Hi, we want to add a picture frame to the home range, for people who print a few phone photos and put them on a shelf or a wall. It takes one standard 4 x 6 inch print (101.6 x 152.4 mm), untrimmed, under a clear front that can be dusted for years without going dull. It should hide no more than 7 mm of the picture at any edge. It has to stand on a table upright or on its side, leaning back 10 to 20 degrees, and hang on a wall either way from one nail with a head up to 5 mm. Each hanging point should take a 10 N pull. On the wall, nothing may show past the edges. People will change the picture at home without tools, and they will pick the frame up by its stand.

For the shelf carton I need it under 185 x 240 mm, no more than 30 mm thick when packed, and under 400 g. The look is pale grey and natural, not plastic. It only ever lives in dry rooms.

We're planning 50,000 a year, and it should cost us about 3 euros to make. A picture framer will build it. They're good with frames and board, but they can only cut board right through: they can't crease it or machine it. They don't form metal either, so anything metal has to come from a supplier's catalogue.

---

**What the frame has to survive**

The frame is handled more than it is loaded. At the 400 g limit it weighs 3.9 N. The brief asks for 10 N at each hanging point; I design for 13 N, over three times that weight. On a table the stand carries only part of the weight. The harder case is someone lifting the whole frame by the stand. Changing a print must need only fingers.

**Rails: pale, light and one section**

The natural grey look suggests real grain under a thin wash. I choose pine, with one moulded section for all four rails. The rails come to about 335 cm³, so pine at 0.5 g/cm³ weighs 167 g. MDF of the same section, at 0.75, would weigh 251 g and take the frame to about 430 g, over the limit.

The section is 19 mm deep. Its front slopes from a 6 mm outer land to a lip 4 mm thick at the edge. The lip is 6 mm wide, so even a print pushed hard to one side loses only 6 mm there, and the other side stays covered.

The rear face is 31 mm wide because the border over it must have room for a hanger. Strap and ring together are about 21 mm long. That leaves nearly 6 mm to the frame's edge and 4 mm to the opening. The outside becomes 165 x 216 mm.

The moulding is run in long lengths, washed, then mitred at 45 degrees. Glue and two V-nails hold each corner.

**The stack behind the lip**

The rebate is 103 x 154 x 5.5 mm, which gives the print 0.7 and 0.8 mm of room a side. A 2 mm glass pane, a 0.3 mm display sheet and a 3 mm foam filler use 5.3 mm. The last 0.2 mm is for the print, and the foam gives if the print is thicker. Acrylic would be lighter, but dusting scratches it.

**Getting the print in**

One choice is a loose back held by bent metal points. The points are bent again at every change, and a back that comes off is a poor place for hangers. I prefer a fixed border, stapled to the rails, with a door in it as large as the rebate.

The board is 2.5 mm dense card, cut on a steel-rule die. The window's own blank becomes the door, which saves board and a second blank and so serves the 3 euro aim. The framer cannot crease card, so the fold must be something else. Metal hinges would add bought parts. Instead, 0.2 mm book cloth is glued over border and door and cut through on three sides; the uncut right side is the hinge. The cloth is on the outside, so the board edges part as the door opens.

Two bought turn clips hold the left edge. Each lies about 14 mm over the door. After a quarter turn, the blade clears the door by 1 mm. Friction under the set eyelet holds it in place.

**One leg for two ways of standing**

Two legs would need two hinges and two stays, which works against the cost. One leg on a level hinge stands the frame upright. On its side, though, that leg would have to reach some 65 to 80 mm from the middle to touch the table, making it far wider than it need be for standing upright.

So I slant the hinge by 32.5 degrees, and the leg points at the lower right corner. It opens 35 degrees and has two foot edges, one for each position. The frame leans 15.5 degrees upright and 13 degrees on its right rail.

Upright, the centre of mass is about 27 mm behind the lower edge (108 × sin 15.5° = 29 mm, less a little because the rails sit forward). The foot touches 87 to 100 mm behind that edge. On its side the figures are about 17 mm, and 75 to 98 mm.

The leg is the same 2.5 mm card. Folded, it stays about 5 mm inside the frame's side and just under 2 mm inside its lower edge. That fixes how long it can be.

**Holding the hinge and stopping the leg**

A leg this long, folded inside the outline, puts its hinge in the middle of the back, and so on the door. I use a bought easel hinge, 26 mm long, whose teeth press into undrilled board. They go 1.9 mm into the leg and 1.7 mm into the door, so 2.5 mm board covers their points.

A 15 mm woven polyester ribbon, with about 80 mm free, stops the leg. Its lower end is eyeleted to the border near the door's fold, so it goes slack as the door opens. Standing upright, the foot carries about 1 N (3.4 N × 27/93). Lifting by the foot can put about 6 N in the ribbon (3.9 N × 150/97). The ribbon meets the leg nearly square, which would peel a plain glued lap, so a bought toothed cleat is pressed over it.

**Hanging**

Two bought strap hangers sit at the middle of the top and left borders. Their rings pass a 5.5 mm head. The pull goes through eyelet, board and 14 staples into the rails. At 13 N the eyelet bears on the board at about 1.7 MPa (13/(3 × 2.5)). The staples reach 7 mm into the pine.

**Order of assembly**

1. Glue the mitres and drive the V-nails.
2. Glue the cloth over the border with the door still in its window, on pins through the eyelet holes.
3. Set clips and hangers while the back is loose, because the anvil must reach its inner face. The rolled ends bed flush there, so the back lies flat on the rails.
4. Fit hinge, ribbon and cleat to the leg. Open the hinge past square and press it into the door, then eyelet the ribbon to the border.
5. Lay pane, sheet and filler in the frame, put the back on and staple it.

**Check against the brief**

- Print: met. The 103 x 154 mm rebate takes it untrimmed.
- Picture hidden: met, 6 mm at worst.
- Clear front that stays clear: met by glass.
- Outside size: met, 165 x 216 mm.
- Packed thickness: met, 26.6 mm (19 rail + 2.7 back + 2.4 hinge + 2.5 leg).
- Mass: met. Pine 167 g, glass 77 g, board 85 g and about 20 g of the rest make 350 g. With lighter pine, at 0.42, it is near the 320 g I specify.
- Lean: met, 15.5 and 13 degrees.
- Nothing past the edges: met. The back is 1 mm inside, and the folded leg just under 2 mm.
- One nail, either way up: met, with a ring for each way that passes a 5.5 mm head.
- 10 N on each hanging point: to be tested. The eyelet in the board is the weakest link, and the grip of staples and V-nails needs proving too.
- Lifting by the stand: to be tested. I estimate 3 N on each group of hinge teeth against a holding force of perhaps 20 N. The door's clips and cloth fold share this load path and need the same test.
- Changing the print without tools: met with the leg swung out. With the leg folded, the door opens only a few degrees, because the leg crosses the fold by 26 mm. I accept that to have one leg that serves both ways. Finger room at the upper clip should be tried.
- Look: met by washed pine.
- Dry rooms: met. The card needs nothing more there, but would not suit a damp room.
- 50,000 a year: served by die-cut board, a single moulding and catalogue hardware.
- 3 euros: not costed. One moulding, one leg and the reused window blank serve it.

design.py (build123d, millimetres) builds the pieces and their assembly, and ends with product, the parts list, where each made piece names the folder of its shop programs. Its other words: bodies: what moves as one, the first standing still; joins: how the copies of a body hold; joints: a tree, each at 0 in the pose drawn; after: joints that move first; lifted: off the floor for this move; order: each copy with the way it comes from, and how far; show: about six seconds of the product at work; set: formed after fitting; slings: cloth or cord fast to two bodies; limbs: a latch, tab or flap that bends as part of its piece; yearly: how many are made in a year; spec: the ratings, loads, sizes and flows of such a product.

FILE: design.py
"""Grey-washed photo frame with a clipped door, an easel leg and two hangers."""
from math import acos, atan2, cos, degrees, radians, sin, tan

from build123d import *


# Rails, and what lies in their rebate
PRINT_W, PRINT_H = 101.6, 152.4  # the standard 4 x 6 in print
FRAME_W, FRAME_H, RAIL_DEPTH, RAIL_EASE = 165, 216, 19, 0.5
BORDER, REBATE_DEPTH = 31, 5.5  # leaves a rebate of 103 x 154 for the 4 x 6 in print and pane
LIP_W, LIP_T, FRONT_LAND = 6, 4, 6  # the front slopes from an outer land down to the lip
PANE_T, SHEET_T, FILLER_T = 2, 0.3, 3  # they leave 0.2 under the door, which the print takes up
VNAIL_WING, VNAIL_H, VNAIL_T, VNAIL_INSETS = 7, 7, 0.3, (11, 22)  # two across each mitre

# Back: one faced board with its door cut in it. The die cannot score the fold, so board and facing are cut apart
BOARD_T, FACING_T, BACK_INSET = 2.5, 0.2, 1
BACK_W, BACK_H, BACK_T = FRAME_W - 2 * BACK_INSET, FRAME_H - 2 * BACK_INSET, BOARD_T + FACING_T
DOOR_W, DOOR_H = FRAME_W - 2 * BORDER, FRAME_H - 2 * BORDER  # the opening, as large and as square as the rebate
KNIFE = 0.3  # the hairline that the bevel of a single rule opens
CUT_X, CUT_Y = (DOOR_W - KNIFE) / 2, (DOOR_H - KNIFE) / 2

# Staples and eyelets
STAPLE_CROWN, STAPLE_W, STAPLE_PROUD = 4.5, 0.9, 0.3  # type 97
STAPLE_L, STAPLE_T = 10, 0.7
STAPLE_INSET, STAPLE_PITCH, STAPLE_BESIDE_HANGER = 6.5, 61, -11
STAPLES_RIGHT = (94, 43, -17, -65)  # clear of the ribbon
EYELET_D, EYELET_WALL, EYELET_HEAD, EYELET_HEAD_H, EYELET_ROLL = 3, 0.25, 5, 0.7, 0.55
EYELET_HOLE, CLINCH_D, CLINCH_H = 3.2, 4.5, 0.7  # the rolled end beds flush in the board
EYELET_SQUEEZE = 0.04  # set so much short of what it clamps
WASHER_D, WASHER_T = 9, 0.8  # ISO 7093, M3

# Turn clips
CLIP_X, CLIP_PITCH, CLIP_T, CLIP_BOSS = -56.5, 80, 0.8, 8
CLIP_ROOT, CLIP_BLADE, CLIP_BELLY, CLIP_REACH = 1, 8.5, 10.5, 21  # widths at pivot and belly; distances to belly and point
CLIP_NECK_R, CLIP_TIP_R = 0.6, 2

# Hangers
HANGER_INSET, STRAP_W, STRAP_T, STRAP_REACH = 22.5, 9, 0.4, 7.5  # reach: from the eyelet to the ring
STRAP_LOOP_R, STRAP_KNEE_R, STRAP_SLOPE = 0.8, 0.8, 35
STRAP_GAP = 0.02  # between the layers
STRAP_CURVES = STRAP_LOOP_R + STRAP_KNEE_R + STRAP_T
STRAP_RAMP = (2 * STRAP_LOOP_R - STRAP_GAP - STRAP_CURVES * (1 - cos(radians(STRAP_SLOPE)))) / sin(radians(STRAP_SLOPE))
RING_WIRE, RING_BASE, RING_R, RING_ANGLE = 1.3, 9.5, 1.3, 52
RING_JOINT = 0.4  # inside the strap's fold
RING_SIDE = RING_BASE / 2 / cos(radians(RING_ANGLE))
RING_BENDS = [(180 - RING_ANGLE, RING_SIDE), (2 * RING_ANGLE, RING_SIDE), (180 - RING_ANGLE, (RING_BASE - RING_JOINT) / 2)]

# Hinge
HINGE_X, HINGE_Y, HINGE_SLANT, HINGE_L, KNUCKLES, KNUCKLE_GAP = -13, 27.5, 32.5, 26, 4, 0.2
KNUCKLE_BORE, PIN_PLAY = 1.6, 0.1  # the leg's leaf runs free on the pin
LEAF_T, LEAF_L, LEAF_ROOT, LEAF_CORNER, CURL = 0.4, 18, 2, 9, 285
ROSETTE_W, TOOTH_R, TOOTH_CURL = 4.5, 2.3, 55  # four teeth, burst from a square hole
ROSETTE_PITCH, ROSETTE_ROWS = 13, (-8, -13.5)
BARREL_R, KNUCKLE_PITCH = KNUCKLE_BORE / 2 + LEAF_T, (HINGE_L + KNUCKLE_GAP) / KNUCKLES

# Leg and ribbon
LEG_OPEN, LEAN, SIDE_LEAN = 35, 15.5, 13  # the frame leans so far upright, and on its right rail
LEG_TOP, LEG_L, LEG_TOP_W, LEG_TAPER, LEG_CORNER = 1.5, 158, 36, 7, 1  # top and length: from the pin
RIBBON_W, RIBBON_T, RIBBON_R, RIBBON_EYE = 15, 0.3, 0.6, (69, -95.5)
RIBBON_TAIL, RIBBON_TAB, RIBBON_SLANT, RIBBON_SKEW, RIBBON_RISE = 7.5, 11, 45, 28, 53
RIBBON_LAP, CLEAT_L, CLEAT_CORNER, CLEAT_PITCH = 20, 18, 1.5, 9  # a cleat pins the ribbon's lap inside the leg

# Places, from the middle of the back's outer face: x to the right, y up, z toward the leg
UP = (Align.CENTER, Align.CENTER, Align.MIN)
HEEL = Vector(FRAME_W / 2, -FRAME_H / 2, -BACK_T - RAIL_EASE)  # the corner that is on the table both ways
STAND = Rot(Z=90) * Rot(X=90 + LEAN) * Pos(0, -HEEL.Y, -HEEL.Z)
HINGE_SEAT = Pos(HINGE_X, HINGE_Y) * Rot(Z=HINGE_SLANT)
HINGE = HINGE_SEAT * Pos(Z=BARREL_R)
SWUNG = HINGE * Rot(X=-LEG_OPEN)
LEG = SWUNG * Pos(Z=BARREL_R)
RIBBON = Pos(RIBBON_EYE) * Rot(Z=90 + RIBBON_SLANT)
CLIPS = [Pos(CLIP_X, side * CLIP_PITCH / 2) for side in (1, -1)]
HANGERS = [Rot(Z=turn) * Pos(X=size / 2 - HANGER_INSET) for turn, size in ((90, FRAME_H), (180, FRAME_W))]
RINGS = [at * Pos(STRAP_REACH, 0, STRAP_T + STRAP_LOOP_R) * Rot(Z=-90) for at in HANGERS]
EYELETS = [*CLIPS, *HANGERS, RIBBON]
KNUCKLE_PLACES = [Pos(X=-KNUCKLE_PITCH / 2) * at for at in GridLocations(2 * KNUCKLE_PITCH, 0, KNUCKLES // 2, 1)]
ROSETTES = [*[Pos(side * ROSETTE_PITCH / 2, ROSETTE_ROWS[0]) for side in (-1, 1)], Pos(Y=ROSETTE_ROWS[1])]
STAPLE_X, STAPLE_Y = FRAME_W / 2 - STAPLE_INSET, FRAME_H / 2 - STAPLE_INSET
STAPLES = [
    *[Pos(x, STAPLE_Y) for x in (-STAPLE_PITCH, STAPLE_BESIDE_HANGER, STAPLE_PITCH)],
    *[Pos(x, -STAPLE_Y) for x in (-STAPLE_PITCH, 0, STAPLE_PITCH)],
    *[Pos(-STAPLE_X, (k - 1.5) * STAPLE_PITCH) * Rot(Z=90) for k in range(4)],
    *[Pos(STAPLE_X, y) * Rot(Z=90) for y in STAPLES_RIGHT],
]
VNAILS = [
    Pos(sx * (FRAME_W / 2 - inset), sy * (FRAME_H / 2 - inset), -BACK_T) * Rot(Z=90 * k)
    for k, (sx, sy) in enumerate(((-1, -1), (1, -1), (1, 1), (-1, 1))) for inset in VNAIL_INSETS
]


def make_rail(length):
    """Along x, with the outer side at y = 0 and the rear face at z = 0."""
    width = BORDER + LIP_W
    with BuildPart() as rail:
        with BuildSketch(Plane.YZ) as profile:
            Polygon((0, 0), (0, -RAIL_DEPTH), (FRONT_LAND, -RAIL_DEPTH), (width, -REBATE_DEPTH - LIP_T),
                    (width, -REBATE_DEPTH), (BORDER, -REBATE_DEPTH), (BORDER, 0), align=None)
            chamfer(profile.vertices().group_by(Axis.X)[0], RAIL_EASE)
        extrude(amount=length / 2, both=True)
        for end in (-1, 1):
            split(bisect_by=Plane((end * length / 2, 0, 0), z_dir=(end, 1, 0)), keep=Keep.BOTTOM)
    return rail.part


def make_long_rail():
    return make_rail(FRAME_H)


def make_short_rail():
    return make_rail(FRAME_W)


def make_back_panel():
    with BuildPart() as panel:
        with BuildSketch():
            Rectangle(BACK_W, BACK_H)
            Rectangle(DOOR_W, DOOR_H, mode=Mode.SUBTRACT)
        extrude(amount=BOARD_T)
        with Locations(*EYELETS):
            Hole(EYELET_HOLE / 2)
    return panel.part


def make_door():
    """The blank of the back panel's window. It stays in the window, which locates it while the facing is glued on."""
    with BuildPart() as door:
        Box(DOOR_W - 2 * KNIFE, DOOR_H - 2 * KNIFE, BOARD_T, align=UP)
    return door.part


def make_facing():
    """Book cloth over panel and door, cut round three sides of the door: the fourth is its hinge."""
    with BuildPart() as facing:
        with BuildSketch():
            Rectangle(BACK_W, BACK_H)
            with BuildLine():
                Polyline((DOOR_W / 2, CUT_Y), (-CUT_X, CUT_Y), (-CUT_X, -CUT_Y), (DOOR_W / 2, -CUT_Y))
                offset(amount=KNIFE / 2, kind=Kind.INTERSECTION)
            make_face(mode=Mode.SUBTRACT)
            with Locations(*EYELETS):
                Circle(EYELET_HOLE / 2, mode=Mode.SUBTRACT)
        extrude(amount=FACING_T)
    return facing.part


def make_leg():
    """The inner face lies on z = 0, over the pin's middle. Each foot edge lies flat on the table."""
    flare = LEG_TOP_W / 2 + (LEG_L - LEG_TOP) * tan(radians(LEG_TAPER))
    with BuildPart() as leg:
        with BuildSketch() as outline:
            Polygon((-flare, -LEG_L), (flare, -LEG_L), (LEG_TOP_W / 2, -LEG_TOP), (-LEG_TOP_W / 2, -LEG_TOP), align=None)
            for lean in (Rot(X=-90 - LEAN), Rot(Y=-90 - SIDE_LEAN)):
                split(bisect_by=Plane(LEG.inverse() * Pos(HEEL) * lean))
            fillet(outline.vertices(), LEG_CORNER)
        extrude(amount=BOARD_T)
    return leg.part


def rosette():
    """Pointed teeth on z = 0, as set: a press drives them into the undrilled board, where they curl outward."""
    with BuildPart() as tooth:
        with BuildSketch(Plane.XZ):
            with BuildLine():
                curl = JernArc(((ROSETTE_W + LEAF_T) / 2, 0), (0, 1), TOOTH_R, -TOOTH_CURL)
                offset(amount=LEAF_T / 2)
            make_face()
        extrude(amount=ROSETTE_W / 2, both=True)
        with BuildSketch(Plane.YZ):
            Polygon((-ROSETTE_W / 2 + LEAF_T, 0), (ROSETTE_W / 2 - LEAF_T, 0), (0, (curl @ 1).Y), align=None)
        extrude(amount=ROSETTE_W, mode=Mode.INTERSECT)
    return [at * tooth.part for at in PolarLocations(0, 4)]


def make_hinge_leaf():
    """The pin lies along x. The two leaves nest, and each bites its board with three rosettes."""
    under, teeth = Plane.XY.offset(-BARREL_R), rosette()
    with BuildPart() as leaf:
        with BuildSketch(under) as plate:
            with Locations((0, -(LEAF_L + LEAF_ROOT) / 2)):
                Rectangle(HINGE_L, LEAF_L - LEAF_ROOT)
            fillet(plate.vertices().group_by(Axis.Y)[0], LEAF_CORNER)
        extrude(amount=LEAF_T)
        with BuildSketch(Plane.XZ) as tongues:
            with Locations((0, LEAF_T / 2 - BARREL_R)), Locations(*KNUCKLE_PLACES):
                Rectangle(KNUCKLE_PITCH - KNUCKLE_GAP, LEAF_T)
        revolve(axis=Axis.X, revolution_arc=CURL)
        extrude(tongues.sketch, amount=LEAF_ROOT)
        with Locations(under), Locations(*ROSETTES):
            add(teeth, rotation=(180, 0, 0))
            Box(ROSETTE_W, ROSETTE_W, LEAF_T, align=UP, mode=Mode.SUBTRACT)
    return leaf.part


def make_pinned_hinge_leaf():
    """The door's leaf, whose knuckles are closed fast on the pin."""
    bare = make_hinge_leaf()
    with BuildPart() as leaf:
        add(bare)
        Cylinder((KNUCKLE_BORE - PIN_PLAY) / 2, HINGE_L, rotation=(0, 90, 0))
        with Locations(*KNUCKLE_PLACES):
            Cylinder(KNUCKLE_BORE / 2, KNUCKLE_PITCH - KNUCKLE_GAP, rotation=(0, 90, 0))
    return leaf.part


def make_turn_clip():
    with BuildPart() as clip:
        with BuildSketch() as outline:
            with BuildLine():
                edge = ThreePointArc((0, CLIP_ROOT / 2), (CLIP_BELLY, CLIP_BLADE / 2), (CLIP_REACH, 0))
                mirror(edge, Plane.XZ)
                Line((0, -CLIP_ROOT / 2), (0, CLIP_ROOT / 2))
            make_face()
            Circle(CLIP_BOSS / 2)
            fillet(outline.vertices().group_by(Axis.X)[-2], CLIP_NECK_R)
            fillet(outline.vertices().group_by(Axis.X)[-1], CLIP_TIP_R)
            Circle(EYELET_HOLE / 2, mode=Mode.SUBTRACT)
        extrude(amount=CLIP_T)
    return clip.part


def make_hanger_strap():
    """Folded round the ring, with the eyelet through both layers at the origin."""
    with BuildPart() as strap:
        with BuildSketch(Plane.XZ):
            with BuildLine():
                lower = Line((-STRAP_W / 2, STRAP_T / 2), (STRAP_REACH, STRAP_T / 2))
                loop = JernArc(lower @ 1, lower % 1, STRAP_LOOP_R + STRAP_T / 2, 180 + STRAP_SLOPE)
                ramp = PolarLine(loop @ 1, STRAP_RAMP, 180 + STRAP_SLOPE)
                knee = JernArc(ramp @ 1, ramp % 1, STRAP_KNEE_R + STRAP_T / 2, -STRAP_SLOPE)
                Line(knee @ 1, (-STRAP_W / 2, (knee @ 1).Y))
                offset(amount=STRAP_T / 2)
            make_face()
        extrude(amount=STRAP_W / 2, both=True)
        with BuildSketch():
            SlotCenterPoint((STRAP_REACH, 0), (0, 0), STRAP_W)
            Circle(EYELET_HOLE / 2, mode=Mode.SUBTRACT)
        extrude(amount=STRAP_W, mode=Mode.INTERSECT)
    return strap.part


def make_hanger_ring():
    """The base lies along x, with the wire's joint in its middle."""
    with BuildPart() as ring:
        with BuildLine() as path:
            run = Line((RING_JOINT / 2, 0), (RING_BASE / 2, 0))
            for turn, length in RING_BENDS:
                corner = JernArc(run @ 1, run % 1, RING_R, turn)
                run = Line(corner @ 1, corner @ 1 + (corner % 1) * length)
        with BuildSketch(Plane.YZ.offset(RING_JOINT / 2)):
            Circle(RING_WIRE / 2)
        sweep(path=path.wire())
    return ring.part


def fold(at, skew, angle):
    """The ribbon's place and heading after a slanting fold that starts at a place."""
    centre = Pos(Z=RIBBON_T + RIBBON_R if angle > 0 else -RIBBON_R)
    drift = Pos(Y=-radians(abs(angle)) * (RIBBON_R + RIBBON_T / 2) * tan(radians(skew)))
    return at * Rot(Z=skew) * centre * drift * Rot(Y=-angle) * centre.inverse() * Rot(Z=-skew)


def ribbon_runs():
    """Tab, stay and lap: the length of each, and the skew and angle of the fold at its end."""
    leg = Plane(fold(RIBBON * Pos(X=RIBBON_TAB), RIBBON_SKEW, RIBBON_RISE).inverse() * LEG)
    normal = leg.z_dir
    angle, skew = acos(normal.Z), atan2(normal.Y, normal.X)
    reach = (leg.origin - (0, 0, RIBBON_T)).dot(normal) / normal.X
    stay = reach - (RIBBON_R + RIBBON_T) * tan(angle / 2) / cos(skew)
    return [(RIBBON_TAIL + RIBBON_TAB, RIBBON_SKEW, RIBBON_RISE), (stay, degrees(skew), -degrees(angle)), (RIBBON_LAP, 0, 0)]


def ribbon_lap():
    """The middle of the lap, from the ribbon's eyelet."""
    at = Pos(X=-RIBBON_TAIL)
    for length, skew, angle in ribbon_runs():
        at = fold(at * Pos(X=length), skew, angle)
    return at * Pos(X=-RIBBON_LAP / 2)


def make_ribbon():
    """Taut, from its eyelet at the origin to the leg's inner face."""
    at, lead, half = Pos(X=-RIBBON_TAIL), 0, RIBBON_W / 2
    with BuildPart() as ribbon:
        for length, skew, angle in ribbon_runs():
            trail = half * tan(radians(skew))
            with BuildSketch(at):
                Polygon((-lead, half), (lead, -half), (length + trail, -half), (length - trail, half), align=None)
            extrude(amount=RIBBON_T)
            at, lead = at * Pos(X=length), trail
            if angle:
                for k in range(5):
                    with BuildSketch(fold(at, skew, angle * k / 4) * Rot(Z=skew) * Pos(Z=RIBBON_T / 2) * Rot(Y=90)):
                        Rectangle(RIBBON_T, RIBBON_W / cos(radians(skew)))
                loft()
                at = fold(at, skew, angle)
        Hole(EYELET_HOLE / 2, 2 * RIBBON_T)
    return ribbon.part


def make_ribbon_cleat():
    """Its teeth pierce the ribbon and curl in the leg, so that the glued lap is not peeled."""
    teeth = rosette()
    with BuildPart() as cleat:
        with BuildSketch():
            RectangleRounded(CLEAT_L, RIBBON_W, CLEAT_CORNER)
            with GridLocations(CLEAT_PITCH, 0, 2, 1) as places:
                Rectangle(ROSETTE_W, ROSETTE_W, mode=Mode.SUBTRACT)
        extrude(amount=-LEAF_T)
        with Locations(*places):
            add(teeth)
    return cleat.part


def make_insert(thickness):
    """Cut to the size of the standard 4 x 6 in print."""
    with BuildPart() as insert:
        Box(PRINT_W, PRINT_H, thickness, align=UP)
    return insert.part


def make_pane():
    return make_insert(PANE_T)


def make_display_sheet():
    return make_insert(SHEET_T)


def make_filler():
    return make_insert(FILLER_T)


def make_eyelet(held=CLIP_T):
    """As set over a clip or an equally thick folded strap, with the back's outer face at z = 0."""
    barrel, bore, seat = EYELET_D / 2, EYELET_D / 2 - EYELET_WALL, held - EYELET_SQUEEZE
    with BuildPart() as eyelet:
        with BuildSketch(Plane.XZ) as section:
            Polygon((bore, -BACK_T), (CLINCH_D / 2, -BACK_T), (CLINCH_D / 2, CLINCH_H - BACK_T), (barrel, CLINCH_H - BACK_T),
                    (barrel, seat), (EYELET_HEAD / 2, seat), (EYELET_HEAD / 2, seat + EYELET_HEAD_H), (bore, seat + EYELET_HEAD_H), align=None)
            fillet(section.vertices().group_by(Axis.Y)[-1], EYELET_ROLL)
            fillet(section.vertices().group_by(Axis.Y)[0], CLINCH_H / 2)
        revolve(axis=Axis.Z)
    return eyelet.part


def make_ribbon_eyelet():
    return make_eyelet(RIBBON_T + WASHER_T)


def make_washer():
    with BuildPart() as washer:
        Cylinder(WASHER_D / 2, WASHER_T, align=UP)
        Hole(EYELET_HOLE / 2)
    return washer.part


def make_staple():
    with BuildPart() as staple:
        with BuildSketch(Plane.XZ) as wire:
            Rectangle(STAPLE_CROWN, STAPLE_L, align=(Align.CENTER, Align.MAX))
            fillet(wire.vertices().group_by(Axis.Y)[-1], STAPLE_T)
            with Locations((0, -STAPLE_T)):
                Rectangle(STAPLE_CROWN - 2 * STAPLE_T, STAPLE_L, align=(Align.CENTER, Align.MAX), mode=Mode.SUBTRACT)
        extrude(amount=STAPLE_W / 2, both=True)
    return staple.part


def make_v_nail():
    with BuildPart() as nail:
        with BuildSketch():
            Rectangle(VNAIL_WING, VNAIL_T, align=Align.MIN)
            Rectangle(VNAIL_T, VNAIL_WING, align=Align.MIN)
        extrude(amount=-VNAIL_H)
    return nail.part


if __name__ == "__main__":
    long_rail, short_rail, v_nail, staple = make_long_rail(), make_short_rail(), make_v_nail(), make_staple()
    clip, strap, ring, eyelet = make_turn_clip(), make_hanger_strap(), make_hanger_ring(), make_eyelet()
    lip = STAND * Pos(Z=-BACK_T - REBATE_DEPTH)
    assembly = Compound(children=[
        *[STAND * Rot(Z=turn) * Pos(0, -FRAME_H / 2, -BACK_T) * short_rail for turn in (0, 180)],  # Short rail
        *[STAND * Rot(Z=turn) * Pos(0, -FRAME_W / 2, -BACK_T) * long_rail for turn in (-90, 90)],  # Long rail
        *[STAND * at * v_nail for at in VNAILS],  # V-nail
        lip * make_pane(),  # Pane-1
        lip * Pos(Z=PANE_T) * make_display_sheet(),  # Display sheet-1
        lip * Pos(Z=PANE_T + SHEET_T) * make_filler(),  # Filler-1
        STAND * Pos(Z=-BACK_T) * make_back_panel(),  # Back panel-1
        STAND * Pos(Z=-BACK_T) * make_door(),  # Door-1
        STAND * Pos(Z=-FACING_T) * make_facing(),  # Facing-1
        *[STAND * at * Pos(Z=STAPLE_PROUD) * staple for at in STAPLES],  # Staple
        *[STAND * at * clip for at in CLIPS],  # Turn clip
        *[STAND * at * strap for at in HANGERS],  # Hanger strap
        *[STAND * at * ring for at in RINGS],  # Hanger ring
        *[STAND * at * eyelet for at in CLIPS + HANGERS],  # Eyelet
        STAND * HINGE * make_pinned_hinge_leaf(),  # Pinned hinge leaf-1
        STAND * SWUNG * Rot(Y=180) * make_hinge_leaf(),  # Hinge leaf-1
        STAND * LEG * make_leg(),  # Leg-1
        STAND * RIBBON * make_ribbon(),  # Ribbon-1
        STAND * RIBBON * Pos(Z=RIBBON_T) * make_washer(),  # Washer-1
        STAND * RIBBON * make_ribbon_eyelet(),  # Ribbon eyelet-1
        STAND * RIBBON * ribbon_lap() * make_ribbon_cleat(),  # Ribbon cleat-1
    ])


def way(x, y, z, at=Pos()):
    """A direction on the back, or at a place on it, as the frame stands."""
    return (STAND * at * Pos(x, y, z)).position - (STAND * at).position


def hinge(name, on, at, axis, **more):
    return {"name": name, "type": "hinge", "on": on, "moves": name, "at": (STAND * at).position, "axis": way(*axis, at), **more}


def copies(name, count):
    return [f"{name}-{k + 1}" for k in range(count)]


OUT = way(0, 0, 1)
BOARD = {"material": "card", "finish": "black card"}
STEEL = {"material": "steel DC01", "finish": "#6a6c6f nickel"}
EASEL_HINGE = {"bought": "easel hinge 26 mm with rosette teeth, for 2.5 mm board", "set": True, **STEEL}
HANGER = {"bought": "triangle strap hanger, 9 mm strap, one hole 3.2", **STEEL}
EYELET = {"bought": "eyelet (hollow rivet) 3 x 5, head 5", "set": True, **STEEL}
product = {
    "name": "Photo frame with easel back",
    "yearly": 50000,
    "pieces": {
        "Long rail": {"folder": "long_rail", "material": "pine", "finish": "#b4b0ac paint"},  # a wash over brushed grain
        "Short rail": {"folder": "short_rail", "material": "pine", "finish": "#b4b0ac paint"},
        "Back panel": {"folder": "back_panel", **BOARD},
        "Door": {"folder": "door", **BOARD, "finish": "#b49b80 card"},  # its cut edge stays bare
        "Facing": {"folder": "facing", "material": "fabric", "finish": "black fabric"},  # sized book cloth, which does not fray
        "Leg": {"folder": "leg", **BOARD},
        "Ribbon": {"folder": "ribbon", "material": "fabric", "finish": "black fabric"},  # woven polyester
        "Display sheet": {"folder": "display_sheet", "material": "card", "finish": "white card"},
        "Filler": {"folder": "filler", "material": "foam", "finish": "white foam"},
        "Pane": {"bought": "float glass 4 x 6 in, 2 mm, edges dulled", "material": "glass", "finish": "clear"},
        "Pinned hinge leaf": EASEL_HINGE,
        "Hinge leaf": EASEL_HINGE,
        "Ribbon cleat": {"bought": "toothed clip for 15 mm easel ribbon", "set": True, **STEEL},
        "Turn clip": {"bought": "leaf turn button 24 x 8.5 x 0.8, hole 3.2", **STEEL},
        "Hanger strap": HANGER,
        "Hanger ring": HANGER,
        "Eyelet": EYELET,
        "Ribbon eyelet": EYELET,
        "Washer": {"bought": "large washer 3.2 x 9 x 0.8 (ISO 7093)", **STEEL},
        "Staple": {"bought": "fine wire staple, type 97, 4.5 x 10", "material": "mild steel S235", "finish": "zinc steel"},
        "V-nail": {"bought": "V-nail 7 mm for softwood", "material": "spring steel", "finish": "steel"},
    },
    "bodies": {"frame": [], "leg": ["Leg-1", "Hinge leaf-1", "Ribbon cleat-1"], "upper clip": ["Turn clip-1"], "lower clip": ["Turn clip-2"],
               "top ring": ["Hanger ring-1"], "side ring": ["Hanger ring-2"]},

    "joins": [
        *[[a, b, "glue"] for a in copies("Long rail", 2) for b in copies("Short rail", 2)],
        ["Facing-1", "Back panel-1", "glue"], ["Facing-1", "Door-1", "glue"],
        *[[eyelet, "Back panel-1", "stake"] for eyelet in copies("Eyelet", 4) + ["Ribbon eyelet-1"]],
        ["Eyelet-3", "Hanger strap-1", "stake"], ["Eyelet-4", "Hanger strap-2", "stake"],
        ["Pinned hinge leaf-1", "Door-1", "crimp"], ["Hinge leaf-1", "Leg-1", "crimp"],
        ["Ribbon-1", "Leg-1", "glue"], ["Ribbon cleat-1", "Leg-1", "crimp"], ["Ribbon eyelet-1", "Ribbon-1", "stake"],
    ],
    # The door swings on the cloth, which does not spring back, until it lies over the right border
    "limbs": [{"name": "door", "of": "Facing-1", "with": ["Door-1", "Pinned hinge leaf-1"],
               "box": [[-CUT_X, -CUT_Y, -1], [DOOR_W / 2, CUT_Y, 1]],
               "at": (STAND * Pos(DOOR_W / 2, 0, -FACING_T / 2)).position, "axis": way(0, 1, 0), "range": [0, 175],
               "after": {"upper clip": 90, "lower clip": 90}, "lifted": True}],
    "joints": [
        hinge("leg", "door", HINGE, (-1, 0, 0), range=[-LEG_OPEN, 0], lifted=True, holds_by="hand"),
        hinge("upper clip", "frame", CLIPS[0], (0, 0, 1), holds_by=["Eyelet-1", "Turn clip-1"]),
        hinge("lower clip", "frame", CLIPS[1], (0, 0, -1), holds_by=["Eyelet-2", "Turn clip-2"]),
        hinge("top ring", "frame", RINGS[0], (1, 0, 0), range=[-3, 172], holds_by="hand"),
        hinge("side ring", "frame", RINGS[1], (1, 0, 0), range=[-3, 172], holds_by="hand"),
    ],
    "slings": [["Ribbon-1", "frame", "leg"]],  # taut, it is the leg's stop
    "order": [
        {"put": ["Short rail-1"]},
        {"put": ["Long rail-1"], "from": way(-1, 0, 0), "travel": 50},
        {"put": ["Long rail-2"], "from": way(1, 0, 0), "travel": 50},
        {"put": ["Short rail-2"], "from": way(0, 1, 0), "travel": 50},
        {"put": copies("V-nail", len(VNAILS)), "from": OUT, "travel": 20},
        *[{"put": [insert], "from": OUT, "travel": 20} for insert in ("Pane-1", "Display sheet-1", "Filler-1")],
        {"group": "easel back", "steps": [
            {"put": ["Back panel-1"]},
            {"put": ["Door-1"], "from": OUT, "travel": 10},
            {"put": ["Facing-1"], "from": OUT, "travel": 10},  # over pins in the eyelet holes
            {"put": copies("Turn clip", 2), "from": OUT, "travel": 10},
            *[{"put": list(hanger), "from": OUT, "travel": 10} for hanger in zip(copies("Hanger strap", 2), copies("Hanger ring", 2))],
            {"put": copies("Eyelet", 4), "from": OUT, "travel": 10},
            {"group": "leg", "steps": [
                {"put": ["Pinned hinge leaf-1", "Hinge leaf-1"]},
                {"put": ["Leg-1"], "from": way(0, 0, 1, LEG), "travel": 10},
                {"put": ["Ribbon-1"], "from": way(0, 0, -1, LEG), "travel": 10},
                {"put": ["Ribbon cleat-1"], "from": way(0, 0, -1, LEG), "travel": 5}]},
            {"put": ["@leg"], "from": OUT, "travel": 10},  # the hinge is opened past square while its rosettes are set
            {"put": ["Washer-1"], "from": OUT, "travel": 10},
            {"put": ["Ribbon eyelet-1"], "from": OUT, "travel": 10}]},
        {"put": ["@easel back"], "from": OUT, "travel": 30},
        {"put": copies("Staple", len(STAPLES)), "from": OUT, "travel": 20},
    ],
    "show": [
        {"move": {"upper clip": 90, "lower clip": 90, "leg": -5}, "seconds": 0.8},
        {"move": {"door": 120}, "seconds": 1.3},
        {"move": {"door": 0}, "seconds": 1.1},
        {"move": {"upper clip": 0, "lower clip": 0}, "seconds": 0.8},
        {"move": {"leg": -LEG_OPEN, "top ring": 45, "side ring": 45}, "seconds": 1},
        {"move": {"leg": 0, "top ring": 0, "side ring": 0}, "seconds": 1},
    ],
    "spec": {"grams": 320,
             "loads": [{"on": ring, "newtons": 13, "way": way(0, 1, 0, at)} for ring, at in zip(copies("Hanger ring", 2), RINGS)]},
}
